**Kick-off: sheet-handling arm for press brakes**

Sheet-metal shops can't staff their press brakes for two shifts. We'll build a floor-mounted six-axis arm with a suction tool that takes blanks from a stack, turns them over, feeds them into the press and follows the bend. The buyers run the machines and pay for their own repairs. We plan 300 a year.

What it must do:

- Payload 10 kg at the suction cups; reach 1,500 mm from the waist axis to the wrist centre.
- Carry blanks up to 1,300 x 500 mm, held at their middle, and down to 650 x 200 mm without a change of tool.
- Waist travel at least 150 degrees each way, so that stacks can stand beside and behind.
- At least 130 deg/s on waist, shoulder and elbow, and 220 deg/s on the wrist axes.
- Repeat a position within 0.1 mm.

What it must fit:

- Floor plate with four M16 anchors on a 290 mm square.
- Tool interface ISO 9409-1-50-4-M6.
- The existing drive cabinet: 220 V motors, 5.1 kW in total.
- Shop air at 0.5 to 0.7 MPa. There is no vacuum line.
- At most 160 kg with its tool, set down by a light hoist with one hook.

Conditions:

- Oily sheet, scale and dust, two shifts a day.
- No axis may drop when power fails or someone hits the stop button.
- Sooner or later a wrong program will drive the waist, shoulder or elbow into the end of its travel at full speed, fully loaded. That must not cost the buyer a large part or a reducer.
- The shop's own fitter must be able to change any motor with the base still anchored.

Production cost should stay under EUR 10,000 for arm and tool, without the cabinet. Processes and suppliers are open.

## Design

**What the blank asks of the arm**

Two loads matter. Stretched out, 10 kg at the cups pulls the shoulder down with 98.1 N x 1.545 m = 152 N m, before the arm's own weight. Turned about the tool axis, a 1,300 x 500 blank has 10 x (1.3² + 0.5²) / 12 = 1.6 kg m2. The empty tool adds about 0.5. So weight sizes the shoulder and elbow, and inertia sizes the last axis.

**A short lower arm and a long forearm**

The reach is 215 + 370 + 915 = 1,500 mm. Two equal links of 643 mm would load the elbow less, but would let that 200 mm wide joint travel 858 mm out from the waist, in among press and sheet. With a 370 mm lower arm it stays within 585 mm, and only the slim beam and wrist go forward. The price is a heavily loaded elbow drive.

The roll joint sits 650 mm along the forearm. At the elbow its bearing would feel the payload on a lever of 1,175 mm; here it is 525 mm.

Wrist motors at the elbow, with nested shafts and bevel gears, would lighten the front. They would also add gears and bearings to cut and adjust, which works against the cost aim. Three 200 W motors sit close to their joints instead.

**Six drives within 5.1 kW**

Three 1.5 kW and three 200 W motors use the whole allowance. Waist, shoulder and elbow get cycloidal reducers, which combine low backlash with main bearings that carry the links. The wrist gets strain wave units. Holding torque is for the stretched, loaded arm.

- **Waist:** no weight to hold. Ratio 111 gives 475 N m rated and 1,225 peak. The loaded arm with its rotor is estimated at 116 kg m2, so full speed takes about 0.27 s.
- **Shoulder:** about 553 N m needed. The motor gives 5.73 x 121 x 0.85 = 589, rated at 585; the reducer bears 784.
- **Elbow:** about 325 N m needed. A ratio of 81 would give 4.77 x 81 x 0.85 = 328, and any more weight at the wrist would overload it. At 105 the motor gives 426; the reducer bears 412.
- **Roll and pitch:** about 32 N m needed, 47 and 44 available.
- **Tool axis:** rated for 2.5 kg m2. Rotor and wave generator add 0.27, so 96 N m brings it to 337 deg/s in 2.77 x 5.88 / 96 = 0.17 s.

Every motor has a spring brake that falls in when power goes.

**Cables up the middle of the waist**

A motor on the waist axis would be simplest, but the cables would then have to loop round the outside through 330 degrees. The motor therefore stands 112.5 mm behind the axis and drives a hollow reducer through 34 and 116 teeth. A steel sleeve carries the wires up the centre, clear of the gears and their grease.

The wires lie loose so that each twists by itself. At the waist the worst encoder cable turns 165 degrees in 420 mm, or 393 degrees a metre; it bears 450. Through the roll joint, 870 mm of free length brings this down to 207.

**Links cast in sand**

At 300 a year, die-casting tools for links this size would weigh on every arm, and milling from solid would turn most of the metal into chips. Sand-cast A356 needs only patterns and core boxes, and the forearm comes out with its motor bay, ribs and cable way in one piece. Iron with the same walls would be well over twice as heavy and break the 160 kg limit. Base, turret, lower arm, forearm, fork and wrist body are aged to T6, then milled at seats and joints.

The forearm's beam has a 6 mm wall. Beside the roll motor's bay, 741 mm from the cups, the payload bends it with 73 N m. Even if the openings there leave only half of the closed tube's 66,000 mm3 of section modulus, that is about 2.2 MPa, and at most 31 at the elbow drive's peak of 1,030 N m, so stiffness and room for the drives govern its size.

T6 metal yields at 165 MPa. An M10 head at 38 kN would press on it with about 360 MPa, so hard steel plates lie under the screws of the three large joints.

**Stops that spend a cheap piece**

At full speed the loaded arm brings an estimated 470 J to the waist stop, 310 J to the shoulder's and less to the elbow's. A polyurethane buffer takes about 40 J. Buffers for the whole blow would eat into the travel, and rigid stops would pass the blow to castings and reducers.

At waist and shoulder, a tough steel pin with a 20 mm neck bends instead. At 850 MPa the neck folds at 20³ / 6 x 850 = 1,130 N m, and 22 degrees of bend absorb 434 J. A 30 mm shank would then press its seat with about 170 MPa, slightly over the casting's yield. At 36 mm this falls to 170 x 30 / 36 = 142 MPa, and the boss round it is 62 mm wide to keep a wall of 13.

The elbow's stop runs in a groove 18 mm deep, too shallow for such a pin, so a soft aluminium link behind each buffer is crushed by up to 11 mm.

**A tool for large and small blanks**

With air but no vacuum line, an ejector beside the base makes the vacuum. Eight 80 mm cups hang from a bar of stock 30 mm slotted profile. At 60 kPa each pulls 302 N. The inner four span 594 x 194 mm and so fit the smallest blank. A valve behind each cup shuts when the cup is open, so the others keep their vacuum. Spring plungers give each cup 12 mm of stroke.

Upright on oily sheet, with a friction of 0.1, eight 50 mm cups would hold 94 N, and a 10 kg blank of 98 N could fall. The 80 mm cups hold 302 x 8 x 0.1 = 241 N, and the inner four alone 121 N.

**Building and servicing it**

The waist reducer goes into the turret, and the turret onto the base. Shoulder drive and lower arm follow, then the forearm with its elbow drive built up on the bench, then roll joint, fork and wrist. Harnesses go in before the covers close, and the tool comes last.

Waist and shoulder motors stand outside the turret. Elbow, roll and pitch motors lie behind screwed covers. The tool-axis motor comes out through the nose, after flange and reducer; its plugs are reached from the wrist's side, with the trunnion off. The arm must be propped before a shoulder or elbow motor comes off; each of these draws out together with its input gear. If the prop is forgotten the arm falls, so a label on the turret beside the shoulder motor, and another on the elbow's cover, warn of it. The prop is a stock folding pipe stand with a V head, supplied with each arm. Neither labels nor stand are in the model yet. The stand goes under the roll housing, 617 mm from the elbow, with the lower arm upright and the forearm level. The housing's underside is then 758 mm above the floor, and without a blank it rests on the stand with about 210 / 0.617 = 340 N. The roll belt surrounds the wrist's leads, so these must be unplugged and drawn back to change it.

For setting down, the arm folds and hangs from one M12 eyebolt on the forearm, without its tool.

**Check against the brief**

- **Payload 10 kg, reach 1,500 mm:** reach met; payload to be tested, since on estimated masses the shoulder has only 5 % of rated torque in hand. The elbow has 21 %. If the parts weigh more, the forearm must be lightened.
- **Largest blank:** inertia met, 2.1 kg m2 against 2.5; grip on oily, upright sheet is 241 N by the sum against 98 needed at rest. What is left allows 14 m/s2, which the controller must keep to; to be tested.
- **Smallest blank:** the inner four cups fit, but span 194 of its 200 mm, so it must lie true to within 3 mm; grip on oily, upright sheet is to be tested. Those 3 mm leave the press no room to bend a long side while both rows hold. The cups leave 28 mm at the ends, but the 1,440 mm bar stands out 395 mm past them, and 70 mm past the largest blank's. It needs folding ends, or the buyer must say whether short sides are bent at all. Holding the blank by one row, with 302 x 2 x 0.1 = 60 N when upright, is to be tested.
- **Waist travel:** met, 165 degrees each way. If only the upright stretch of cable twists, it is about a tenth over its limit, so it needs more free length above the sleeve; life to be tested.
- **Speeds:** met; 162, 148 and 171 deg/s, and 250 or more at the wrist.
- **Repeatability 0.1 mm:** to be tested. There are no encoders at the outputs. Play in the waist's spur gears alone gives 2 x 0.08 / 87 / 32.5 x 1,500 = 0.085 mm, so points must be approached from one side.
- **Floor plate, tool flange, 220 V and 5.1 kW:** met.
- **Shop air:** no vacuum line is needed; grip at 0.5 MPa to be tested.
- **Oil, scale and dust:** lip seals and closed covers; life over two shifts to be tested. The ejector still needs a filter.
- **Mass:** met; 134 kg budgeted with the tool, and 144 by a fuller estimate.
- **One hook:** one eyebolt, but the tool must come off first; a level hang is to be tested. The buyer must say whether that will do.
- **Power failure:** brakes on all six axes; holding to be tested.
- **Crash:** to be tested. The bent pin presses its seat with about 142 MPa, and the casting yields at 165. Hardening in the bend may use that up, so the pin's steel needs an upper limit of strength. The blow to the reducers, and the drive's push until it trips, must be worked out. Changing an elbow link means taking the forearm off.
- **Motor changes:** all six can be reached with the base anchored; putting the shoulder and elbow gears back through their seals is to be tested.
- **Cost:** not costed; quotes are due before release. Sand castings, laser-cut plates, stock profile and repeated motor sizes serve it.

Two limits remain. Roll, pitch and tool axis have no hard stops, only the controller's limits. With the long bar fitted, the tool axis can turn fully only while pitch is within about 95 degrees; beyond that the bar meets the forearm. The controller must interlock those two axes, and roll and pitch need stops or a second limit to save the wrist's leads.

design.py (build123d, millimetres) builds the pieces and their assembly, and ends with product, the parts list, where each made piece names the folder of its shop programs. Part 1 of 5:

FILE: design.py
"""Six-axis press brake bending arm, 10 kg at 1500 mm, with its bar of eight suction cups."""

import math
from collections import namedtuple
from functools import cache
from typing import NamedTuple

from build123d import *


# ---------------------------------------------------------------- axes
SHOULDER_X, SHOULDER_Z = 215, 455
ARM_LENGTH, FOREARM_LENGTH, WRIST_LENGTH = 370, 915, 87
POSE = {"J1": 0, "J2": 9, "J3": -16, "J4": 0, "J5": 54, "J6": 0}  # from arm upright, forearm level
RANGE = {"J1": (-165, 165), "J2": (-95, 70), "J3": (-85, 75), "J4": (-180, 180), "J5": (-115, 115), "J6": (-360, 360)}
ZERO = {"J2": -15, "J3": 30}  # where these two are mastered, so that their whole ranges clear the waist motor and the turret
TRAVEL = {axis: [end + ZERO.get(axis, 0) for end in ends] for axis, ends in RANGE.items()}

# Turns that point z another way.
HERE, FLIP = Location(), Rot(180, 0, 0)
TO_X, FROM_X = Plane.YZ.location, Plane.YZ.location * FLIP
TO_Y, FROM_Y = Rot(-90, 0, 0), Rot(90, 0, 0)

# Link frames: x along the link, z along the pitch axes, toward the lower arm's side.
SHOULDER = Pos(SHOULDER_X, 0, SHOULDER_Z) * FROM_Y
ARM = SHOULDER * Rot(0, 0, 90 + POSE["J2"])
ELBOW = ARM * Pos(ARM_LENGTH, 0, 0)
FOREARM = ELBOW * Rot(0, 0, POSE["J3"] - 90)
FORK = FOREARM * Pos(FOREARM_LENGTH, 0, 0)
WRIST = FORK * Rot(0, 0, POSE["J5"])
TOOL = WRIST * Pos(WRIST_LENGTH, 0, 0) * TO_X  # z out of the flange, y along the bar

# ---------------------------------------------------------------- shop standards
DRAFT, BLEND, LEAD_IN, SLIP = 2, 12, 0.5, 0.03  # castings' draft and blends; chamfer of seats; what comes off a spigot
EASY = 0.08  # what comes off the roll pulley's seat, and off the bearing cap's pilot so that it finds the trunnion
TIGHT, FLOAT = 0.02, 0.02  # what comes off the seat of a pressed ring or a stop pin; play of a bearing's sliding ring
SHEET, PLATE = 3.04, 4.76
GASKET, GASKET_SET = 1, 0.85  # free and squeezed
CORD, CORD_GROOVE = 2, (1.6, 2.7)  # O-ring cord; depth and width of its groove
DRILL_POINT, JIG_DRILL_POINT = 140, 118
Metric = namedtuple("Metric", "pitch core clear head sink key")
METRIC = {3: Metric(0.5, 2.5, 3.4, 5.5, 6.5, 2.5), 4: Metric(0.7, 3.3, 4.5, 7, 8, 3), 5: Metric(0.8, 4.2, 5.5, 8.5, 10, 4),
          6: Metric(1, 5, 6.6, 10, 11, 5), 8: Metric(1.25, 6.8, 9, 13, 15, 6), 10: Metric(1.5, 8.5, 11, 16, 18, 8), 12: Metric(1.75, 10.2, 13.5, 18, 20, 10)}
CENTRE = [(0, 0)]


def polar(radius, angle):
    return radius * math.cos(math.radians(angle)), radius * math.sin(math.radians(angle))


def bolt_circle(d, count, start=0):
    return [polar(d / 2, start + 360 * k / count) for k in range(count)]


def clusters(rows):
    """Three like clusters; rows are (bolt circle, angles from the cluster's middle)."""
    return [polar(d / 2, third + angle) for third in (0, 120, 240) for d, angles in rows for angle in angles]


def corners(length, width):
    return [(i * length / 2, j * width / 2) for i, j in ((1, 1), (-1, 1), (-1, -1), (1, -1))]


def radial(angle, radius, z):
    """A face that looks away from the z axis."""
    return Rot(0, 0, angle) * Pos(radius, 0, z) * TO_X


class Holes(NamedTuple):
    """Like holes in one face, whose z points out of the metal."""
    face: Location
    d: float
    depth: float
    kind: str = "seat"  # seat (finished to size, with lead-in), relief, drill, sink, ream, jig ream, tap, tap through
    spots: list = CENTRE


class Screws(NamedTuple):
    """Like screws on one body: face lies under their heads, grip is what they clamp, a captive washer included."""
    body: str
    face: Location
    spots: list
    size: int
    length: int
    grip: float
    standard: str = "ISO4762"
    washer: tuple = None

    def clear(self, piece):
        return Holes(piece.inverse() * self.face, METRIC[self.size].clear, self.grip, "drill", self.spots)

    def sunk(self, piece, depth, d=None):
        return Holes(piece.inverse() * self.face * Pos(0, 0, depth), d or METRIC[self.size].sink, depth, "sink", self.spots)

    def tapped(self, piece, through=None):
        depth = through or math.ceil(2 * (self.length - self.grip + 2 * METRIC[self.size].pitch)) / 2
        return Holes(piece.inverse() * self.face * Pos(0, 0, -self.grip), self.size, depth, "tap through" if through else "tap", self.spots)


# ---------------------------------------------------------------- bought drives
# AC servo motors. Origin on the flange face, shaft along z. Sockets: plug, mouth, way out.
Motor = namedtuple("Motor", "watts rpm top_rpm frame pilot spigot circle screw flange shaft shaft_length key end_screw stator brake cap cap_d grams power signal")
MOTOR_130 = Motor(1500, 2500, 3000, 130, 110, 5, 145, 8, 14, 22, 57, 6, 8, 100, 51, 32, 80, 8500, ("M23 6", (0, 85, -135), (0, 1, 0)), ("M17 7", (0, 62, -181), (0, 1, 0)))
MOTOR_100 = Motor(1500, 3000, 5000, 100, 95, 3, 115, 8, 10, 22, 45, 6, 6, 105, 40, 25, 80, 5600, ("Mega-Fit 2x3", (10, 57.5, -90), (0, 0, 1)), ("Micro-Fit 2x4", (-10, 57.5, -90), (0, 0, 1)))
MOTOR_60 = Motor(200, 3000, 5000, 60, 50, 3, 70, 4, 7, 14, 30, 5, 0, 43, 28, 22, 52, 1300, ("Nano-Fit 2x3", (7, 35, -40), (0, 0, -1)), ("Micro-Fit 2x4", (-10, 35, -40), (0, 0, -1)))
MOTOR_60R = MOTOR_60._replace(end_screw=4, power=("Nano-Fit 2x3", (6, 32, -37), (0, 1, 0)), signal=("Micro-Fit 2x4", (-6, 32, -37), (0, 1, 0)))  # with radial sockets and a tapped shaft

# RV reducers. Origin on the case flange's seat, z toward the output.
RV = namedtuple("RV", "size ratio torque d flange pilot back front out hub bore circle count screw rows crank pinion grams")
RV_WAIST = RV("50C", 32.54, 490, 222, 22, 182, 18, 42, 50, 150, 64, 202, 8, 10, ((118, (-20, 0, 20)),), 56, 66, 14600)
RV_SHOULDER = RV("80E", 121, 784, 222, 20, 190, 22, 40, 48, 160, 36, 206, 16, 8, ((138, (-27, -9, 9, 27)), (100, (-12, 12))), 46, 22, 13100)
RV_ELBOW = RV("42N", 105, 412, 159, 14, 131, 15, 30, 38, 118, 28, 145, 16, 6, ((96, (-22, 0, 22)),), 33, 18, 6300)
RV_PINS, RV_CRANK, RV_WINDOW, RV_THROW, RV_OUT_FLANGE, RV_HOLD_FLANGE, RV_SPUR = 40, 20, 25, 1.3, 24, 12, 9
RV_HUB_SEAT = 6  # depth of a link's seat on a carrier
RV_DOWEL, RV_DOWEL_ANGLE = (8, 20), 41  # it clocks the link on the carrier
DOWEL_SLOT, DOWEL_SLOT_DEPTH = (10, RV_DOWEL[0] + SLIP), 11  # in the link; it lies along the radius, so the hub alone centres
LOAD_PLATES = {RV_WAIST: (59, 26, 20), RV_SHOULDER: (61, 44, 21), RV_ELBOW: (48, 26, 22)}

# Strain wave units. Origin on the flange's input side, z toward the output.
Wave = namedtuple("Wave", "kind torque d flange circle count screw body back_d back out hub out_circle out_count out_screw bore grams")
WAVE_RATIO = 80
WAVE_ROLL = Wave("hollow unit, size 25", 63, 115, 9, 102, 12, 4, 90, 90, 27.5, 21, 76, 57, 12, 4, 36, 2050)
WAVE_PITCH = Wave("high-torque unit with input shaft, size 20", 44, 95, 13, 84, 12, 3, 74, 74, 7.5, 35, 62, 46, 8, 4, 20, 1380)  # body 42.5, 63.5 over the shaft
WAVE_FLANGE = Wave("short high-torque motor unit, size 20", 44, 90, 12, 84, 12, 3, 74, 56, 3, 29, 62, 46, 8, 4, 32, 980)
WAVE_HUB_SEAT, WAVE_DOWEL = 3, (5, 12)  # the dowel is pressed into fork or wrist body, and slips into the output to clock it
# A hard ring under the output screws spreads the 5.75 kN of each M4 to under 50 MPa on the casting.
# Friction of 0.15 then holds 295 N m at J4 and 159 N m at J5, against peaks of 137 and 96. Bore and outside
LOAD_RINGS = {WAVE_ROLL: (46, 66), WAVE_PITCH: (36, 56)}
ROLL_INPUT_D, ROLL_INPUT_END, ROLL_INPUT_BORE, ROLL_INPUT_CIRCLE = 42, 33.5, 29, 35.5
PITCH_INPUT_D, PITCH_INPUT_END, PITCH_SHOULDER = 10, 28.5, -8.8
FLANGE_INPUT_START, FLANGE_INPUT_END = 6, 34  # from the motor's face

# Belts, HTD 3M, 6 wide: teeth of the belt, of the motor's pulley and of the driven one; centre distance.
Belt = namedtuple("Belt", "teeth small large centres")
ROLL_BELT, PITCH_BELT = Belt(100, 48, 68, 62.27), Belt(145, 36, 48, 154.4)
BELT_PITCH, BELT_WIDTH, BELT_BACK, BELT_LAND = 3, 6, 0.8, 0.38
BELT_TOOTH = [(0.35, 1.15), (0.8, 0.7), (0.98, 0)]  # half a tooth: along the belt, depth
PULLEY_GROOVE, PULLEY_DEPTH, PULLEY_FACE, PULLEY_HUB, PULLEY_RIM = 2, 1.28, 7.4, 7, 1.2
SET_SCREW, SHAFT_FLAT = 4, 0.5

# Bearings and lip seals: bore, outside, width.
Ring = namedtuple("Ring", "bore d width")
GEAR_BEARING, THIN_BEARING = Ring(60, 78, 10), Ring(50, 65, 7)  # 6812 and 6810
SLEEVE_SEAL, PINION_SEAL, INPUT_SEAL, WRIST_SEAL = Ring(50, 72, 8), Ring(60, 80, 8), Ring(35, 52, 7), Ring(50, 65, 6)
SEAL_LEAD = (1.8, 4.5)  # radial and axial, on a shaft that enters against the lip (DIN 3760)

# ---------------------------------------------------------------- base
FOOT, FOOT_HEIGHT, FOOT_CORNER, FOOT_WAIST = 350, 20, 30, 290
ANCHOR_SQUARE, ANCHOR_HOLE, FOOT_DOWEL, FOOT_DOWEL_AT = 290, 18, 10, [(105, 135), (105, -135)]  # four M16
DRUM_D, DRUM_TOP, DRUM_CEILING, BASE_WALL = 230, 186, 152, 10  # ceiling and wall
BOX_BACK, BOX_WIDTH, BOX_TOP, BOX_ROOM = -270, 170, 182, 177
PANEL, PANEL_WINDOW, PANEL_SCREWS, PANEL_Z = 138, 114, 126, 100  # connector plate and battery cover
CONNECTOR_PANEL = Pos(BOX_BACK - 3, 0, PANEL_Z) * FROM_X * Rot(0, 0, 180)
BATTERY_PANEL = Pos(-182, BOX_WIDTH / 2 + 3, PANEL_Z) * TO_Y * Rot(0, 0, 180)
SOCKET_FLANGE, SOCKET_BODY, SOCKET_INSERT, SOCKET_SCREWS = (113, 43, 4), (93, 43, 28), (84, 34, 36), (103, 32)  # Han size 16B
SOCKET_ROWS = (-30, 30)  # power, signal
SOCKETS = [CONNECTOR_PANEL * Pos(0, y, PLATE) for y in SOCKET_ROWS]
BOARD, BOARD_SCREWS, SPACER = (104, 60, 1.6), (94, 50), Ring(3.2, 6, 7)
BOARD_AT = BATTERY_PANEL * Pos(0, 23, -SPACER.width) * Rot(0, 180, 0)
CELL_D, CELL_LENGTH, CLIP_BAND, CLIP_WIDTH, CLIP_REACH = 26, 50, 1, 12, 20  # ER26500
CELL_SPOTS = [(-28, -27), (28, -27)]
SHELF_PAD, SHELF_X, SHELF_Z = (84, 150), -15, 112
SHELF_FACE = Pos(SHELF_X, -DRUM_D / 2 - 4, SHELF_Z) * FROM_Y
HOSE_D, HOSE_HOLE, HOSE_HOLE_AT = 6, 12, (22, -45)
SUMP, SUMP_AT, DRAIN_WELL, DRAIN_FACE, DRAIN_Z = (36, 3), polar(47, 60), 53, 105, 162  # under the waist carrier's bore and one of its cranks; y of well and plug
EJECTOR, EJECTOR_SCREWS, EJECTOR_PORT, EJECTOR_SOCKET = (96, 30, 40), [(-30, 0), (30, 0)], 31, 13

# ---------------------------------------------------------------- turret
TURRET_SEAT, SKIRT_D, GEAR_CASE, GEAR_CASE_NOSE = 222, 238, (248, 292), 62
MODULE, PINION_TEETH, GEAR_TEETH, BACKLASH = 1.5, 34, 116, 0.08
WAIST_MOTOR_X, WAIST_MOTOR_Z = -MODULE * (PINION_TEETH + GEAR_TEETH) / 2, 345
GEAR_Z, GEAR_WIDTH, GEAR_BORE, GEAR_WEB, GEAR_RIM, GEAR_CIRCLE = 262, 16, 66, 8, 156, 82
GEAR_ROOF, SEAL_BOSS = 281, (96, 305)
# The centre gear runs between two bearings, 48 apart, with both meshes between them. The lower one stands on a shoulder in the reducer's carrier;
# the turret's seat leaves the upper one a little end play
GEAR_FOOT, GEAR_FOOT_SHOULDER, GEAR_END_PLAY = 233, 72, 0.2
PINION_LENGTH, PINION_LAND, PINION_NECK, PINION_FACE, PINION_SINK, PINION_WELL = 79, 14, 38, 20, (32, 53), (64, 256)
SLEEVE_BORE, SLEEVE_FLANGE, SLEEVE_LENGTH, SLEEVE_CIRCLE = 44, (78, 5), 156, 66
SLEEVE_BUSH, SLEEVE_BUSH_LIP = Ring(40, 52, 10), 5  # the harness bends over it
MOTOR_PAD, MOTOR_PAD_HEIGHT, MOTOR_SEAT = 130, 22, (132, 146, 8.5)
MOTOR_WASHER = Ring(8.4, 16, 1.6)
PLINTH_D, PLINTH = (186, 152), (288, 303)  # diameters and heights, at its foot and top
COLUMN = [(-45, 254, 14), (110, 254, 14), (110, 286, 20), (260, 350, 20), (190, 565, 20), (66, 522, 60), (-45, 372, 40)]  # x, z, corner radius
COLUMN_SIDES, TURRET_WALL = (-46, 73), 9
SHOULDER_D, SHOULDER_SIDES, SHOULDER_SEAT, SHOULDER_MOTOR_FACE = 248, (-52, 76), 47, -62
SHOULDER_CHAMBER, SHOULDER_TUBE = (170, 7), (72, 42)  # diameter and floor; outside and bore
HUMP_AT, HUMP_D, HUMP_SIDES, HUMP_WINDOW, HUMP_COVER, HUMP_CIRCLE = (27, 372), 142, (-88, 24), 96, 124, 110
HUMP_FOOT = (76, 40, 6)  # it joins the hump to the plinth
WAIST_UNIT = Pos(0, 0, TURRET_SEAT) * FLIP
WAIST_MOTOR = Pos(WAIST_MOTOR_X, 0, WAIST_MOTOR_Z) * Rot(0, 180, 0)
WAIST_ROTOR = WAIST_MOTOR * Rot(0, 0, 180 / PINION_TEETH)
PINION = WAIST_ROTOR * Pos(0, 0, MOTOR_130.spigot + 1)
GEAR, SLEEVE = Pos(0, 0, GEAR_Z), Pos(0, 0, DRUM_CEILING)
SHOULDER_UNIT = SHOULDER * Pos(0, 0, SHOULDER_SEAT)
SHOULDER_MOTOR = SHOULDER * Pos(0, 0, SHOULDER_MOTOR_FACE) * Rot(0, 0, 90)
TURRET_COVER = FROM_Y * Pos(*HUMP_AT, HUMP_SIDES[0]) * FLIP
TURRET_GLAND = FROM_Y * Pos(-4, 338, SHOULDER_SIDES[1])
GLAND_FLANGE, GLAND_BODY, GLAND_BORE, GLAND_CIRCLE, CONDUIT_D = (58, 5), (33, 30), 19, 48, 21.2
HOSE_EXIT = FROM_Y * Pos(44, 346, COLUMN_SIDES[1])
# Each conduit and each encoder cable of the two large motors leaves the turret cover by a gland of its own, M12 x 1.5 with a lock nut
SMALL_GLAND, SMALL_GLAND_THREAD, SMALL_GLAND_BORE, GLAND_NUT, GLAND_PITCH = (17, 24), (12, 1.5, 11), 8, (17, 5), 32
MOTOR_CONDUIT_D, ENCODER_CABLE_D = 10.1, 4
COVER_GLAND_SPOTS = dict(zip(("J2 encoder", "J1 motor", "J1 encoder", "J2 motor"), corners(GLAND_PITCH, GLAND_PITCH)))
COVER_GLANDS = {lead: TURRET_COVER * Pos(*spot, PLATE) for lead, spot in COVER_GLAND_SPOTS.items()}

# ---------------------------------------------------------------- stops
# Stretched out with 10 kg at full speed, rotors and fall included, the arm brings about 470 J to the stop of J1, 310 J to that of J2, and less to that of J3.
STOP_BLOCK, STOP_CORNER, STOP_SCREWS, STOP_SINK = (28, 34), 5.5, [(0, -8), (0, 8)], (14, 9)
ARM_STOP_HEIGHT, BASE_STOP_HEIGHT = 38, 28
STOP_LET_IN, STOP_PLAY = 8, 0.1
STOP_SHANK, STOP_NECK, STOP_HEAD, STOP_ROOT, STOP_PULLER = (36, 60), (20, 34), (28, 10), 2.5, (8, 10)
STOP_PIN_DEPTH, STOP_BOSS, BUFFER = 66, 62, Ring(27.5, 36, 10)
STOP_HEAD_AT = STOP_SHANK[1] + STOP_NECK[1]
WAIST_STOP_R, SHOULDER_STOP, ARM_STOP_ANGLES, ARM_STOP_FACE = 150, polar(144, ZERO["J2"] - 112), (-91, 72), (114, 104)
WAIST_PIN = Pos(WAIST_STOP_R, 0, TURRET_SEAT + 6) * FLIP
SHOULDER_PIN = SHOULDER * Pos(*SHOULDER_STOP, SHOULDER_SIDES[1])
BASE_STOP = Pos(-WAIST_STOP_R, 0, DRUM_TOP - STOP_LET_IN)
ARM_STOPS = [ARM * Rot(0, 0, angle) * Pos(ARM_STOP_FACE[0], 0, ARM_STOP_FACE[1]) * Rot(0, 90, 0) for angle in ARM_STOP_ANGLES]
DOG_LENGTH, DOG_FOOT, DOG_HEAD, DOG_LET_IN = 44, (80.5, 98, 15), (73, 93, 17), 12  # inner radius, outer radius, height
DOG_HEIGHT, DOG_GRIP, DOG_SCREWS = DOG_FOOT[2] + DOG_HEAD[2], 25, [polar(85.5, angle) for angle in (-9, 9)]
ELBOW_STOP_R, ELBOW_GROOVE, ELBOW_BUFFER, OVERRUN = 83, (22, 18), Ring(8, 22.4, 17), 2  # degrees past the range
LINK_WIDTH, LINK_WAIST, LINK_THICK, LINK_WAIST_ANGLES, LINK_ANGLE = 21.4, 12, 12.7, (16, 31), 39  # the crush link; angles from the buffer
DOG_REACH = math.degrees(math.asin((DOG_LENGTH + ELBOW_BUFFER.d) / (2 * ELBOW_STOP_R))) + OVERRUN
ELBOW_STOP_ANGLES = (TRAVEL["J3"][0] - 90 - DOG_REACH, TRAVEL["J3"][1] - 90 + DOG_REACH)

# ---------------------------------------------------------------- lower arm
ARM_SIDES, ARM_PARTING, ARM_HUBS, ARM_WAIST_R, ARM_EDGE, ARM_WALL = (80, 170), 104, (124, 101), 1400, 11, 7
RECESS_D, RECESS_FLOOR, CLUSTER_FLOOR = (208, 168), 125, 113
CLUSTER_POCKETS = ((64, 54, 22), (52, 48, 22))  # middle radius, width, half angle
ARM_PADS, ARM_PAD, ARM_PAD_HEIGHT = (128, 250), (19, 9, 27), 12  # along the arm; middle radius, end radius, half pitch
TUNNEL = (64, 30)  # cable way from each recess into the arm
SHOULDER_CARRIER = ARM * Pos(0, 0, SHOULDER_SEAT) * Rot(0, 0, 60)
ELBOW_SEAT = 57
ELBOW_CARRIER = ELBOW * Pos(0, 0, ELBOW_SEAT)
ARM_SEAT = SHOULDER_SEAT + RV_SHOULDER.out
GROOVE_FLOOR = ELBOW * Pos(0, 0, ARM_SIDES[0] + ELBOW_GROOVE[1])
GROOVE_ENDS = (ELBOW_STOP_ANGLES[0] - LINK_ANGLE, ELBOW_STOP_ANGLES[1] + LINK_ANGLE)
CRUSH_LINKS = [GROOVE_FLOOR * Rot(0, 0, angle) * side for angle, side in zip(ELBOW_STOP_ANGLES, (FLIP, Pos(0, 0, -LINK_THICK)))]

# ---------------------------------------------------------------- forearm
ELBOW_D, ELBOW_SIDES, ELBOW_RIMS, ELBOW_MOTOR_FACE = 202, (-52, 76), (180, 198), -22
ELBOW_CHAMBER, ELBOW_POCKET, ELBOW_BOSS, ELBOW_BORE = (122, 26), (150, 14), 110, 42  # diameter and floor
ELBOW_WEB, ELBOW_MOTOR_SEAT = (170, 24, 6), 140  # two crossed webs take the motor's screws
ELBOW_CAP, ELBOW_CAP_FLANGE, ELBOW_CAP_CIRCLE = (154, 160), (180, 5), 169
BEAM = [(10, 92, 40), (90, 86, 44), (170, 79, 49), (250, 73, 51), (330, 69, 56), (400, 66, 62), (470, 63, 62), (548, 61, 61)]  # x, half height, half width
BEAM_END, BEAM_WALL, BEAM_BORE = BEAM[-1][0], 6, 90
SIDE_RIB, TOP_RIB, RIB_WIDTH = (113, 363, 65), [(60, 94), (190, 83), (540, 65)], 12
WINDOW_X, WINDOW_FACE, WINDOW_COVER, WINDOW_OPENING, WINDOW_SCREWS = 434, 67, (112, 50), (80, 34), (96, 32)
BELLY_X, BELLY_FACE, BELLY_OPENING, BELLY_DEPTH, BELLY_PAD, BELLY_SCREWS = 451, -68, (140, 68), 32, (176, 82), (162, 40)  # to hold the roll motor
BULKHEAD, BULKHEAD_EDGE, BULKHEAD_HOLE = (476, 486), -29, 34
HOSE_MOUNTS, INNER_MOUNT = [(350, 79), (522, 70)], (412, -16)  # x and height; x and z
GUIDE_RING, GUIDE_REACH = Ring(22, 30, 8), 12  # on the inner mount: it keeps the wrist's leads on the roll axis and lets them turn
EARTH_BOSS = (440, 16)  # x, diameter; beside the inner mount
EYE_BOSS, EYE_THREAD = (30, 34), (12, 22)  # folded to J2 = 55, J3 = -55 and without its tool, the robot hangs level from a DIN 580 eyebolt here
COVER_WALL = 4
ELBOW_UNIT = FOREARM * Pos(0, 0, ELBOW_SEAT)
ELBOW_MOTOR = FOREARM * Pos(0, 0, ELBOW_MOTOR_FACE) * Rot(0, 0, -90)
ELBOW_COVER = FOREARM * Pos(0, 0, ELBOW_SIDES[0]) * FLIP
FOREARM_GLAND = FOREARM * Pos(100, 96, 0) * TO_Y
EYE = FOREARM * Pos(206, 85, 0) * TO_Y
DOG = FOREARM * Pos(0, 0, ELBOW_SIDES[1] - DOG_LET_IN)
WINDOW = FOREARM * Pos(WINDOW_X, 0, WINDOW_FACE)
GUIDE = FOREARM * Pos(INNER_MOUNT[0], 0, INNER_MOUNT[1])
BELLY = FOREARM * Pos(BELLY_X, BELLY_FACE, 0) * FROM_Y

# ---------------------------------------------------------------- roll joint
CARRIER_D, CARRIER_LENGTH, CARRIER_SPIGOT = 118, 36, 5
HOUSING_D, HOUSING_LENGTH, HOUSING_EDGE, HOUSING_CIRCLE, HOUSING_SINK = 134, 66, 8, 106, 26
# Two jack screws from the forearm's back push the motor plate down to tension the belt; a spanner then locks its hexagon screws through the belly.
ROLL_PLATE, ROLL_PLATE_SCREWS, JACK_LENGTH = (62, 120), [(-23, 46), (23, 46)], 25
ROLL_SHAFT_D, ROLL_PULLEY_SEAT, ROLL_BEARING_AT, CIRCLIP = 54, (48, 20), 40, (47, 2, 2.15)
ROLL_SLEEVE, ROLL_SLEEVE_HEAD, ROLL_SLEEVE_COLLAR = Ring(22, 27, 168), (40, 12), (46, 3)  # it ends 12 short of the motor plate, where the belt slips off
BELT_SLOT, BELT_AT = 3, 25.5  # tensioning travel; belt's middle from the motor's face
CARRIER = FOREARM * Pos(BEAM_END, 0, 0) * TO_X
HOUSING = CARRIER * Pos(0, 0, CARRIER_LENGTH)
ROLL_UNIT = HOUSING * Pos(0, 0, HOUSING_LENGTH)
ROLL_MOTOR = FOREARM * Pos(BULKHEAD[1], -ROLL_BELT.centres, 0) * TO_X * Rot(0, 0, -90)
ROLL_BELT_AT = ROLL_MOTOR * Pos(0, 0, BELT_AT) * Rot(0, 0, 90)
JACKS = [ROLL_MOTOR * Pos(x, ROLL_PLATE[1] - MOTOR_60.frame / 2 + JACK_LENGTH, PLATE / 2) * TO_Y for x, _ in ROLL_PLATE_SCREWS]
ROLL_SEAT = BEAM_END + CARRIER_LENGTH + HOUSING_LENGTH
ROLL_SHAFT_LENGTH = ROLL_SEAT - ROLL_INPUT_END - (BULKHEAD[1] + BELT_AT - PULLEY_FACE / 2)  # to the reducer's input
ROLL_SHAFT_WEB = 5

# ---------------------------------------------------------------- fork and wrist
FORK_SEAT = ROLL_SEAT + WAVE_ROLL.out - FOREARM_LENGTH
COVER_NOSE, COVER_TAIL, COVER_HEIGHT, COVER_EDGE, COVER_GRIP, SCALLOP = 67, (-221, 55, 44), 33, 10, 5, 12.7  # tail: x, half height, corner radius
COVER_SCREWS = [(61.5, 0), (15, 59.5), (-75, 56.5), (-165, 50.5), (-215, 0), (-165, -50.5), (-75, -56.5), (15, -59.5)]
FORK_SIDE, FORK_FLOOR, FORK_GAP, FORK_THROAT, FORK_LIP, FORK_RIM = 82, 68, 53, -86, 6, 11
FORK_NECK = [(FORK_SEAT - WAVE_HUB_SEAT, 55), (-225, 57), (-190, 58.5)]  # x, radius
BAY, BAY_HEIGHT, BAY_OPENING, BAY_LEDGE, MOTOR_OPENING, BAY_PORT = (-208, -100), 100, 82, 12, 64, 68
BAY_STRIP = (22, 86, 9.75)  # along the seat of the fork's screws; its corners suit the long ball mill
PITCH_PLATE, PITCH_PLATE_SCREWS = (86, 62), corners(75, 40)
BEARING_CAP_FLANGE, BEARING_CAP_PILOT, BEARING_CAP_SEAT, BEARING_CAP_RELIEF, BEARING_CAP_CIRCLE = (102, 6), (78, 12), 2, (60, 3.5), 90
WRIST_D, WRIST_SIDE, WRIST_TAIL, WRIST_TAIL_X, WRIST_NOSE, WRIST_NOSE_X = 82, 49, 80, -44, 100, 43
WRIST_CAVITY, WRIST_CORNER, WRIST_WALL, WRIST_PORT, CAP_DEPTH, CAP_SCREWS = 68, 12, 7, 58, 26, 68
TRUNNION_FLANGE, TRUNNION_PILOT, TRUNNION_JOURNAL, TRUNNION_REEL = (76, 3), 3, 22, Ring(36, 40, 59)
TRUNNION_SCREWS = [polar(34, angle) for angle in (45, 135, 225, 305)]
LEAD_NOTCH, LEAD_NOTCH_DEPTH, LEAD_TIE_ANGLE, LEAD_TIE_Z, TIE_HOLE, TIE_PITCH = (26, 46, 4), 8, 105, 48, 3.5, 9
ADAPTER_LENGTH, ADAPTER_LET_IN = 12, 6  # its rim is centred in the wrist body's nose
# Eight of the J6 reducer's screws pass through the adapter into the wrist body; the four over the motor's corners end in the adapter
FLANGE_CASE_SPOTS = bolt_circle(WAVE_FLANGE.circle, WAVE_FLANGE.count, 180 / WAVE_FLANGE.count)
FLANGE_CORNER_SPOTS = FLANGE_CASE_SPOTS[1::3]
FLANGE_D, FLANGE_THICK, FLANGE_RECESS, FLANGE_CIRCLE, FLANGE_DOWEL = 63, 9, (31.5, 5), 50, (6, 12)  # ISO 9409-1-50-4-M6
FLANGE_SINK, FLANGE_RELIEF = 4.5, (10, 2)  # the relief clears the head of the input screw
PITCH_UNIT = FORK * Pos(0, 0, FORK_FLOOR + WAVE_PITCH.flange) * FLIP
PITCH_OUTPUT = WRIST * Pos(0, 0, FORK_FLOOR + WAVE_PITCH.flange) * FLIP
PITCH_MOTOR = FORK * Pos(-PITCH_BELT.centres, 0, FORK_FLOOR) * Rot(0, 0, -90)
PITCH_BELT_AT = PITCH_MOTOR * Pos(0, 0, BELT_AT) * Rot(0, 0, 90)
FORK_SIDES = [FORK * side * Pos(0, 0, FORK_SIDE) for side in (HERE, FLIP)]
WRIST_COVERS = [side * Pos(0, 0, GASKET_SET) for side in FORK_SIDES]
BEARING_CAP = FORK * Pos(0, 0, -FORK_FLOOR) * FLIP
TRUNNION = WRIST * Pos(0, 0, -WRIST_SIDE) * FLIP
ADAPTER = WRIST * Pos(WRIST_NOSE_X - ADAPTER_LET_IN, 0, 0) * TO_X
FLANGE_UNIT = ADAPTER * Pos(0, 0, ADAPTER_LENGTH)
FLANGE_MOTOR = ADAPTER * Rot(0, 0, 180)

# ---------------------------------------------------------------- tool
POST_D, POST_LENGTH, POST_FLANGE, POST_SPIGOT, POST_CIRCLE = 36, 64, 8, (12, 4), 25
POST_DOWEL, POST_DOWEL_AT = (5, 14), bolt_circle(POST_CIRCLE, 2)  # they clock the tool plate
AIR_WAY, POST_INLET_Z, POST_PORT_Z, PORT_FACE = 4, 36, 56, (14.5, 1.6)
TOOL_PLATE, TOOL_PLATE_SCREWS = (40, 220, 12), [(0, y) for y in (-98, -55, 55, 98)]
BAR, BAR_LENGTH, BAR_CORE, BAR_LIP_R = 30, 1440, 6.8, 0.5
BAR_SLOT = [(4.1, 0), (4.1, 2.2), (8.2, 2.2), (8.2, 4.8), (4, 9)]  # half an 8 slot of the 30 series: across, depth
BAR_BACK = POST_LENGTH + TOOL_PLATE[2]
BAR_FRONT = BAR_BACK + BAR
CUP_STATIONS, CUP_ROW, CUP_BRACKET, CUP_BRACKET_SCREWS = (-590, -257, 257, 590), 57, (20, 13), [(0, -11), (0, 11)]
STEM_LENGTH, STEM_THREAD, STEM_HEAD, STEM_BELOW = 67, (12, 1, 25), (15, 14), 21
STEM_ROD, STEM_GUIDE, STEM_COLLAR, STEM_STROKE, STEM_SPRING = 7, 8.5, (10, 8), 12, (0.8, 10.4, 25)  # spring: wire, outside, free length
STEM_SEATS = (STEM_COLLAR[1] + STEM_THREAD[2], STEM_LENGTH - STEM_HEAD[1])  # of the spring
CUP_D, CUP_HEIGHT, CUP_HEX, CUP_THREAD = 80, 16, (14, 5), (9.73, 0.907, 7.5)  # G1/8
CUP_NIPPLE, CUP_BARB = (8, 7), (10.5, 2.5)  # the cup's neck is pushed over the barb
STEM_NUT, STEM_PORTS = (18, 6), (6, 9.5)  # tapped depths
MANIFOLD, MANIFOLD_Y, GALLERY_X, MANIFOLD_PORTS, MANIFOLD_SCREWS = (32, 58, 18), 190, 14, (-19, 0, 19), [(0, -14), (0, 14)]
FITTING_HEIGHT, FITTING_THREAD = 19, (6, 4)
UNION, UNION_EAR = (12, 34), (11, 6)  # diameter and length; offset and thickness
CUP_LIPS = BAR_FRONT - STEM_BELOW + STEM_LENGTH + CUP_HEX[1] + CUP_HEIGHT
TOOL_PLATE_AT = TOOL * Pos(0, 0, POST_LENGTH)
CUP_BRACKETS = [TOOL * Pos(0, y, BAR_FRONT) for y in CUP_STATIONS]
STEMS = [bracket * Pos(x, 0, -STEM_BELOW) for bracket in CUP_BRACKETS for x in (CUP_ROW, -CUP_ROW)]
MANIFOLDS = [TOOL * Pos(0, y, BAR_BACK) * FLIP for y in (-MANIFOLD_Y, MANIFOLD_Y)]
MANIFOLD_ENDS = [Pos(GALLERY_X, 0, MANIFOLD[2] / 2) * way * Pos(0, 0, MANIFOLD[1] / 2) for way in (FROM_Y, TO_Y)]
MANIFOLD_MOUTHS = [MANIFOLD_ENDS[0], *(Pos(GALLERY_X, y, MANIFOLD[2]) for y in MANIFOLD_PORTS), MANIFOLD_ENDS[1]]
POST_MOUTHS = [Pos(0, 0, z) * way * Pos(0, 0, POST_D / 2 - PORT_FACE[1]) for z, way in ((POST_PORT_Z, FROM_Y), (POST_PORT_Z, TO_Y), (POST_INLET_Z, TO_Y))]
POST_END = Pos(0, 0, POST_LENGTH + POST_SPIGOT[1])

# ---------------------------------------------------------------- bent brackets and tie mounts
# The foot lies on z = 0 behind the bend at x = 0; holes are (along, across, diameter).
Bracket = namedtuple("Bracket", "thick foot leg width angle foot_holes leg_holes")
BEND_R = 4
CONDUIT_BRACKET = Bracket(PLATE, 38, 62, 18, 45, ((-18, 0, 5.5), (-30, 0, 5.5)), ((52, 9, 6), (52, -9, 6)))
TIE_BRACKET = Bracket(SHEET, 36, 98, 18, 90, ((-15, 0, 5.5), (-28, 0, 5.5)), ((88, 9, 6), (88, -9, 6)))
SHELF = Bracket(SHEET, 26, 66, 140, 90, ((-16, -28, 6.6), (-16, 28, 6.6)), tuple((42, x, 4.5) for x, _ in EJECTOR_SCREWS))
CONDUIT_BRACKETS = [ARM * Pos(18, 0, RECESS_FLOOR) * Rot(0, 0, 180), ELBOW * Pos(-30, 0, RECESS_FLOOR)]
TIE_BRACKET_AT = Pos(-47, 0, DRUM_CEILING) * FLIP
SHELF_AT = SHELF_FACE * Pos(0, 16, 0) * Rot(0, 0, 90)
MOUNT = (22, 14, 9)
FORK_MOUNTS = [(-146, 37), (-60, -38)]  # on the floor of the cable pocket
MOUNTS = [*(FOREARM * Pos(x, y, 0) * TO_Y for x, y in HOSE_MOUNTS), *(BEARING_CAP * Pos(*spot) for spot in FORK_MOUNTS)]


def leg_of(bracket):
    """Frame of a bracket's leg: x along it from the end of the bend, z through the sheet."""
    return Pos(0, 0, BEND_R + bracket.thick) * Rot(0, -bracket.angle, 0) * Pos(0, 0, -BEND_R - bracket.thick)


def pulley_places(belt):
    """Middles of both pulleys in the belt's frame, turned so that their grooves meet its teeth."""
    lean = math.asin((belt.small - belt.large) * BELT_PITCH / (2 * math.pi * belt.centres))
    run, top = belt.centres * math.cos(lean) / BELT_PITCH, 90 - math.degrees(lean)
    return Rot(0, 0, (top + 180 / belt.small) % (360 / belt.small)), Pos(belt.centres, 0, 0) * Rot(0, 0, (top + (run - 0.5) * 360 / belt.large) % (360 / belt.large))


EJECTOR_AT = SHELF_AT * leg_of(SHELF) * Pos(SHELF.leg_holes[0][0], 0, SHEET) * Rot(0, 0, -90)
ROLL_SMALL, ROLL_LARGE = (ROLL_BELT_AT * place for place in pulley_places(ROLL_BELT))
PITCH_SMALL, PITCH_LARGE = (PITCH_BELT_AT * place for place in pulley_places(PITCH_BELT))
ROLL_SHAFT = ROLL_LARGE * Pos(0, 0, -PULLEY_FACE / 2)
ROLL_INPUT = ROLL_SHAFT * Pos(0, 0, ROLL_SHAFT_LENGTH + ROLL_INPUT_END)
PITCH_PULLEY = PITCH_LARGE * Pos(0, 0, -PULLEY_FACE / 2)
PITCH_INPUT = PITCH_LARGE * FLIP * Pos(0, 0, BELT_AT - WAVE_PITCH.flange)
Pulley = namedtuple("Pulley", "teeth bore hub length screw_length")  # origin on the toothed end
ROLL_WHEEL, PITCH_WHEEL = Pulley(ROLL_BELT.large, ROLL_PULLEY_SEAT[0], 59, ROLL_PULLEY_SEAT[1], 6), Pulley(PITCH_BELT.large, PITCH_INPUT_D, 24, 14.5, 6)

# Earth screws with captive toothed washers, on bare spots; the wire leaves toward -x. The wrist is earthed from the fork by its motor's lead
Earth = namedtuple("Earth", "body place size length")
EARTHS = {"Earth screw": Earth("base", CONNECTOR_PANEL * Pos(47, 0, 0) * FLIP, 4, 6),
          "Base earth screw": Earth("base", Pos(-60, 20, DRUM_CEILING) * FLIP, 4, 10),
          "Turret earth screw": Earth("turret", TURRET_COVER * Pos(0, -38, 0) * FLIP, 4, 6),
          "Arm earth screw": Earth("lower arm", ARM * Pos(84, 0, RECESS_FLOOR), 4, 10),
          "Forearm earth screw": Earth("forearm", FOREARM * Pos(EARTH_BOSS[0], 0, INNER_MOUNT[1]) * Rot(0, 0, -70), 4, 10),
          "Fork earth screw": Earth("fork", FORK * Pos(-62, -37, -FORK_FLOOR) * FLIP, 4, 10),
          "Floor earth screw": Earth("base", Pos(-SUMP_AT[0], DRAIN_FACE, DRAIN_Z) * TO_Y, 6, 12)}  # outside, for the cell's bonding strap
LUG, TOOTHED = 1, {4: Ring(4.3, 8, 0.5), 6: Ring(6.4, 11, 0.7)}

# ---------------------------------------------------------------- mastering holes
# A reamed hole on each side of each joint takes a gauge pin. At the joint's zero both pins lie in one plane, and a slotted gauge slides over them
MARK, SHOULDER_MARK, ELBOW_MARK = (4, 7), -40, 160  # angles on turret and forearm
MARKS = {"Base": [radial(90, 111, DRUM_TOP - 10)],
         "Turret": [radial(90, SKIRT_D / 2 + 1, TURRET_SEAT + 10), SHOULDER * radial(SHOULDER_MARK, SHOULDER_D / 2 - 1, SHOULDER_SIDES[1] - 10)],
         "Lower arm": [radial(SHOULDER_MARK - 90 - ZERO["J2"], ARM_HUBS[0] + LEAD_IN, ARM_SEAT), Pos(ARM_LENGTH, 0, 0) * radial(ELBOW_MARK - 90 + ZERO["J3"], ARM_HUBS[1] + LEAD_IN, ARM_SEAT)],
         "Forearm": [radial(ELBOW_MARK, ELBOW_RIMS[1] / 2 + 1, ELBOW_SIDES[1] - 10)],
         "Roll housing": [radial(180, HOUSING_D / 2 + LEAD_IN, HOUSING_LENGTH - 2 * HOUSING_EDGE)],
         "Wrist fork": [Pos(FORK_SEAT + 9, 0, 0) * radial(-90, FORK_NECK[1][1], 0), radial(-90, COVER_NOSE + FORK_LIP - 1, FORK_FLOOR + 3)],
         "Wrist body": [radial(-90, WRIST_D / 2, WRIST_SIDE - 6)],
         "Tool flange": [radial(180, FLANGE_D / 2 + LEAD_IN, -FLANGE_THICK / 2)]}
MARK_HOLES = {piece: [Holes(face, *MARK, "jig ream") for face in faces] for piece, faces in MARKS.items()}

# ---------------------------------------------------------------- grease plugs, M8
PLUG_THREAD, PLUG_FACE = (8, 8), 16
PLUGS = {"waist": Pos(WAIST_MOTOR_X, 0, WAIST_MOTOR_Z - 42) * TO_Y * Pos(0, 0, GEAR_CASE_NOSE - 3),
         "shoulder": SHOULDER * Pos(0, 0, 15) * TO_Y * Pos(0, 0, SHOULDER_D / 2 - 2),
         "elbow": FOREARM * Pos(0, 0, 33) * TO_Y * Pos(0, 0, ELBOW_D / 2 - 3),
         "shoulder drain": ARM * Pos(*polar(RV_SHOULDER.crank, 120), RECESS_FLOOR),
         "elbow drain": ELBOW * Pos(*polar(RV_ELBOW.crank - 5, 60), RECESS_FLOOR),
         "waist drain": Pos(SUMP_AT[0], DRAIN_FACE, DRAIN_Z) * TO_Y}  # in the base, under the reducer


# ---------------------------------------------------------------- screws, grade 12.9
# All but the earth screws go in with medium thread locker, which isn't listed as a join
def motor_screws(body, place, motor, length, washer=None):
    grip = motor.flange + (washer.width if washer else 0)
    return Screws(body, place * Pos(0, 0, -grip) * FLIP, bolt_circle(motor.circle, 4, 45), motor.screw, length, grip, washer=washer)


def case_screws(body, place, unit, length):
    return Screws(body, place * Pos(0, 0, unit.flange), bolt_circle(unit.circle, unit.count, 180 / unit.count), unit.screw, length, unit.flange)


def through(body, place, grip, spots, size, length):
    """Screws through a piece that lies on the given place."""
    return Screws(body, place * Pos(0, 0, grip), spots, size, length, grip)


def output_screws(body, place, unit, grip, length):
    return through(body, place * Pos(0, 0, unit.out), grip, bolt_circle(unit.out_circle, unit.out_count, 180 / unit.out_count), unit.out_screw, length)


def foot_screws(body, place, bracket, size, length):
    return through(body, place, bracket.thick, [hole[:2] for hole in bracket.foot_holes], size, length)


def earth_screw(earth):
    return through(earth.body, earth.place, LUG + TOOTHED[earth.size].width, CENTRE, earth.size, earth.length)._replace(washer=TOOTHED[earth.size])


def input_end(unit, seat, motor_face):
    """From the motor's face to the far end of an RV reducer's input gear."""
    return seat - unit.back - 3 - motor_face

SHOULDER_INPUT_END, ELBOW_INPUT_END = input_end(RV_SHOULDER, SHOULDER_SEAT, SHOULDER_MOTOR_FACE), input_end(RV_ELBOW, ELBOW_SEAT, ELBOW_MOTOR_FACE)
WASHER = Ring(8.4, 30, 3)  # its rubber face shuts the pinion's keyway
SHOULDER_WASHER, ELBOW_WASHER = Ring(8.7, 14, 1), Ring(6.7, 11, 1)  # bonded seals that shut the input gears' bores
# Face sealant on the carriers keeps the grease from their screws' holes; it isn't listed as a join
CARRIERS = {"Waist": (RV_WAIST, WAIST_UNIT), "Shoulder": (RV_SHOULDER, SHOULDER_CARRIER), "Elbow": (RV_ELBOW, ELBOW_CARRIER)}
OUTPUTS = {"Roll": (WAVE_ROLL, ROLL_UNIT), "Pitch": (WAVE_PITCH, PITCH_OUTPUT)}
WAIST_CEILING, CLUSTER_WEB = TURRET_SEAT - RV_WAIST.out - DRUM_CEILING, CLUSTER_FLOOR - ARM_SEAT
SCREWS = {
    "Waist carrier screw": through("base", WAIST_UNIT * Pos(0, 0, RV_WAIST.out), WAIST_CEILING + PLATE, clusters(RV_WAIST.rows), 10, 40),
    "Sleeve screw": through("base", SLEEVE * FLIP, SLEEVE_FLANGE[1], bolt_circle(SLEEVE_CIRCLE, 4, 45), 4, 14),
    "Tie bracket screw": foot_screws("base", TIE_BRACKET_AT, TIE_BRACKET, 5, 12),
    "Base stop screw": through("base", BASE_STOP, BASE_STOP_HEIGHT - STOP_SINK[1], STOP_SCREWS, 8, 35),
    "Connector plate screw": through("base", CONNECTOR_PANEL, PLATE, corners(PANEL_SCREWS, PANEL_SCREWS) + bolt_circle(PANEL_SCREWS, 2, 90), 4, 12),
    "Battery cover screw": through("base", BATTERY_PANEL, PLATE, corners(PANEL_SCREWS, 80), 4, 12),
    "Socket screw": through("base", CONNECTOR_PANEL * Pos(0, 0, PLATE), SOCKET_FLANGE[2], [(x, y + row) for row in SOCKET_ROWS for x, y in corners(*SOCKET_SCREWS)], 4, 8),
    **{name: earth_screw(earth) for name, earth in EARTHS.items()},
    "Board screw": Screws("base", BOARD_AT * Pos(0, 0, BOARD[2]), corners(*BOARD_SCREWS), 3, 12, BOARD[2] + SPACER.width),
    "Cell clip screw": through("base", BATTERY_PANEL * Rot(0, 180, 0), 2 * CLIP_BAND, [(x, y - CLIP_REACH) for x, y in CELL_SPOTS], 4, 6),
    "Shelf screw": foot_screws("base", SHELF_AT, SHELF, 6, 12),
    "Ejector screw": through("base", EJECTOR_AT * FLIP, SHEET, EJECTOR_SCREWS, 4, 10),
    "Waist case screw": case_screws("turret", WAIST_UNIT, RV_WAIST, 40),
    "Centre gear screw": through("J1 centre gear", GEAR, GEAR_WEB, bolt_circle(GEAR_CIRCLE, 6), 5, 14),
    "Pinion screw": Screws("J1 rotor", PINION * Pos(0, 0, PINION_SINK[1] + WASHER.width), CENTRE, 8, 20, 5),
    "Waist motor screw": motor_screws("turret", WAIST_MOTOR, MOTOR_130, 30, MOTOR_WASHER),
    "Shoulder case screw": case_screws("turret", SHOULDER_UNIT, RV_SHOULDER, 35),
    "Shoulder motor screw": motor_screws("turret", SHOULDER_MOTOR, MOTOR_130, 30, MOTOR_WASHER),
    "Shoulder input screw": Screws("J2 rotor", SHOULDER_MOTOR * Pos(0, 0, SHOULDER_INPUT_END + SHOULDER_WASHER.width), CENTRE, 8, 40, SHOULDER_INPUT_END + SHOULDER_WASHER.width - MOTOR_130.shaft_length),
    "Turret cover screw": through("turret", TURRET_COVER, PLATE, bolt_circle(HUMP_CIRCLE, 4, 45), 4, 12),
    "Turret gland screw": through("turret", TURRET_GLAND, GLAND_FLANGE[1], bolt_circle(GLAND_CIRCLE, 4, 45), 4, 12),
    "Shoulder carrier screw": through("lower arm", SHOULDER_CARRIER * Pos(0, 0, RV_SHOULDER.out), CLUSTER_WEB + PLATE, clusters(RV_SHOULDER.rows), 10, 40),
    "Elbow carrier screw": through("lower arm", ELBOW_CARRIER * Pos(0, 0, RV_ELBOW.out), CLUSTER_WEB + PLATE, clusters(RV_ELBOW.rows), 10, 40),
    "Front stop screw": through("lower arm", ARM_STOPS[0], ARM_STOP_HEIGHT - STOP_SINK[1], STOP_SCREWS, 8, 50),
    "Rear stop screw": through("lower arm", ARM_STOPS[1], ARM_STOP_HEIGHT - STOP_SINK[1], STOP_SCREWS, 8, 50),
    "Crush link screw": through("lower arm", GROOVE_FLOOR * FLIP, LINK_THICK, [polar(ELBOW_STOP_R, -angle) for angle in GROOVE_ENDS], 4, 20),
    "Pad screw": through("lower arm", ARM * Pos(0, 0, ARM_SIDES[1] + ARM_PAD_HEIGHT), 0, [(x, y) for x in ARM_PADS for y in (-ARM_PAD[2], ARM_PAD[2])], 5, 8),
    "Shoulder bracket screw": foot_screws("lower arm", CONDUIT_BRACKETS[0], CONDUIT_BRACKET, 5, 16),
    "Elbow bracket screw": foot_screws("lower arm", CONDUIT_BRACKETS[1], CONDUIT_BRACKET, 5, 16),
    "Elbow case screw": case_screws("forearm", ELBOW_UNIT, RV_ELBOW, 25),
    "Dog screw": through("forearm", DOG, DOG_GRIP, DOG_SCREWS, 6, 40),
    "Elbow motor screw": motor_screws("forearm", ELBOW_MOTOR, MOTOR_100, 25),
    "Elbow input screw": Screws("J3 rotor", ELBOW_MOTOR * Pos(0, 0, ELBOW_INPUT_END + ELBOW_WASHER.width), CENTRE, 6, 30, ELBOW_INPUT_END + ELBOW_WASHER.width - MOTOR_100.shaft_length),
    "Elbow cover screw": through("forearm", ELBOW_COVER, ELBOW_CAP_FLANGE[1], bolt_circle(ELBOW_CAP_CIRCLE, 6, 30), 4, 12),
    "Forearm gland screw": through("forearm", FOREARM_GLAND, GLAND_FLANGE[1], bolt_circle(GLAND_CIRCLE, 4, 45), 4, 12),
    "Window screw": through("forearm", WINDOW, SHEET, corners(*WINDOW_SCREWS), 4, 10),
    "Belly screw": through("forearm", BELLY, COVER_GRIP, corners(*BELLY_SCREWS), 4, 12),
    "Roll motor screw": motor_screws("forearm", ROLL_MOTOR, MOTOR_60, 12),
    "Roll plate screw": through("forearm", ROLL_MOTOR, PLATE, ROLL_PLATE_SCREWS, 5, 14)._replace(standard="ISO4017"),
    "Roll housing screw": through("forearm", CARRIER, CARRIER_LENGTH + HOUSING_LENGTH - HOUSING_SINK, bolt_circle(HOUSING_CIRCLE, 6, 30), 6, 90),
    "Roll case screw": case_screws("forearm", ROLL_UNIT, WAVE_ROLL, 20),
    "Roll shaft screw": through("J4 input", ROLL_SHAFT * Pos(0, 0, ROLL_SHAFT_LENGTH) * FLIP, ROLL_SHAFT_WEB, bolt_circle(ROLL_INPUT_CIRCLE, 6), 3, 10),
    "Rear mount screw": through("forearm", MOUNTS[0], UNION_EAR[1], CENTRE, 4, 12),
    "Front mount screw": through("forearm", MOUNTS[1], 2, CENTRE, 4, 8),
    "Inner mount screw": through("forearm", GUIDE, 2, CENTRE, 4, 8),
    "Fork mount screw": through("fork", BEARING_CAP, 2, FORK_MOUNTS, 4, 8),
    "Fork screw": output_screws("fork", ROLL_UNIT, WAVE_ROLL, BAY[0] - FORK_SEAT + SHEET, 45),
    "Pitch case screw": case_screws("fork", FORK * Pos(0, 0, FORK_FLOOR), WAVE_PITCH, 20),
    "Pitch motor screw": motor_screws("fork", PITCH_MOTOR, MOTOR_60, 12),
    "Pitch plate screw": through("fork", PITCH_MOTOR, PLATE, PITCH_PLATE_SCREWS, 4, 12),
    "Bearing cap screw": through("fork", BEARING_CAP, BEARING_CAP_FLANGE[1], bolt_circle(BEARING_CAP_CIRCLE, 6, 30), 4, 14),
    "Belt cover screw": through("fork", FORK_SIDES[0], COVER_GRIP + GASKET_SET, COVER_SCREWS, 4, 14),
    "Cable cover screw": through("fork", FORK_SIDES[1], COVER_GRIP + GASKET_SET, COVER_SCREWS, 4, 14),
    "Wrist screw": output_screws("wrist", PITCH_OUTPUT, WAVE_PITCH, WRIST_WALL + SHEET, 20),
    "Trunnion screw": through("wrist", TRUNNION, TRUNNION_FLANGE[1], TRUNNION_SCREWS, 3, 10),
    "Flange motor screw": motor_screws("wrist", FLANGE_MOTOR, MOTOR_60R, 14),
    "Flange case screw": through("wrist", ADAPTER, ADAPTER_LENGTH + WAVE_FLANGE.flange, [spot for spot in FLANGE_CASE_SPOTS if spot not in FLANGE_CORNER_SPOTS], WAVE_FLANGE.screw, 30),
    "Flange corner screw": through("wrist", FLANGE_UNIT, WAVE_FLANGE.flange, FLANGE_CORNER_SPOTS, WAVE_FLANGE.screw, 20),
    "Flange input screw": Screws("J6 rotor", FLANGE_MOTOR * Pos(0, 0, FLANGE_INPUT_END), CENTRE, MOTOR_60R.end_screw, 12, FLANGE_INPUT_END - MOTOR_60R.shaft_length),
    "Cap screw": through("wrist", WRIST * Pos(WRIST_TAIL_X, 0, 0) * FROM_X, CAP_DEPTH - 7, corners(CAP_SCREWS, CAP_SCREWS), 3, 25),
    "Tool flange screw": output_screws("flange", FLANGE_UNIT, WAVE_FLANGE, FLANGE_THICK - FLANGE_SINK, 12),
    "Post screw": through("flange", TOOL, POST_FLANGE, bolt_circle(FLANGE_CIRCLE, 4, 45), 6, 16),
    "Tool plate screw": through("flange", TOOL_PLATE_AT, TOOL_PLATE[2] - 6, bolt_circle(POST_CIRCLE, 4, 45), 5, 16),
    "Bar screw": through("flange", TOOL * Pos(0, 0, BAR_BACK) * FLIP, TOOL_PLATE[2], TOOL_PLATE_SCREWS, 6, 20),
    "Manifold screw": through("flange", TOOL * Pos(0, 0, BAR_BACK) * FLIP, TOOL_PLATE[2], [(x, y + row) for row in (-MANIFOLD_Y, MANIFOLD_Y) for x, y in MANIFOLD_SCREWS], 6, 20),
    "Cup bracket screw": through("flange", TOOL * Pos(0, 0, BAR_FRONT), PLATE, [(x, y + row) for row in CUP_STATIONS for x, y in CUP_BRACKET_SCREWS], 6, 12),
}


# ---------------------------------------------------------------- sketches and features that pieces share
UP, DOWN = (Align.CENTER, Align.CENTER, Align.MIN), (Align.CENTER, Align.CENTER, Align.MAX)


def half_section(outside, inside=(), edge=LEAD_IN, grooves=()):
    """Half section of a round piece from steps (diameter, from z, to z), its outer corners chamfered. Grooves: (diameter, diameter, from z, to z)."""
    steps = [(0, *step, Mode.ADD) for step in outside] + [(0, *step, Mode.SUBTRACT) for step in inside]
    with BuildSketch() as section:
        for small, large, low, high, mode in steps:
            with Locations((small / 2, low)):
                Rectangle((large - small) / 2, high - low, align=Align.MIN, mode=mode)
        whole = section.face()
        outer = [v for v in section.vertices() if v.X > 0 and sum(whole.is_inside((v.X + x, v.Y + y)) for x, y in corners(0.02, 0.02)) == 1]
        if edge:
            chamfer(outer, edge)
        for small, large, low, high in grooves:
            with Locations((small / 2, low)):
                Rectangle((large - small) / 2, high - low, align=Align.MIN, mode=Mode.SUBTRACT)
    return Plane.XZ * section.sketch


def cord_groove(d, z):
    return d - 2 * CORD_GROOVE[0], d + 0.3, z - CORD_GROOVE[1] / 2, z + CORD_GROOVE[1] / 2


def seal_lead(d, z, way):
    """What the lead-in takes off a shaft's end at z; the shaft lies toward way."""
    with BuildPart() as lead:
        with BuildSketch(Plane.XZ):
            Polygon(*[(d / 2 - SEAL_LEAD[0], z), (d / 2 + SEAL_LEAD[0], z), (d / 2 + SEAL_LEAD[0], z + 2 * way * SEAL_LEAD[1])][::way], align=None)
        revolve(axis=Axis.Z)
    return lead.part
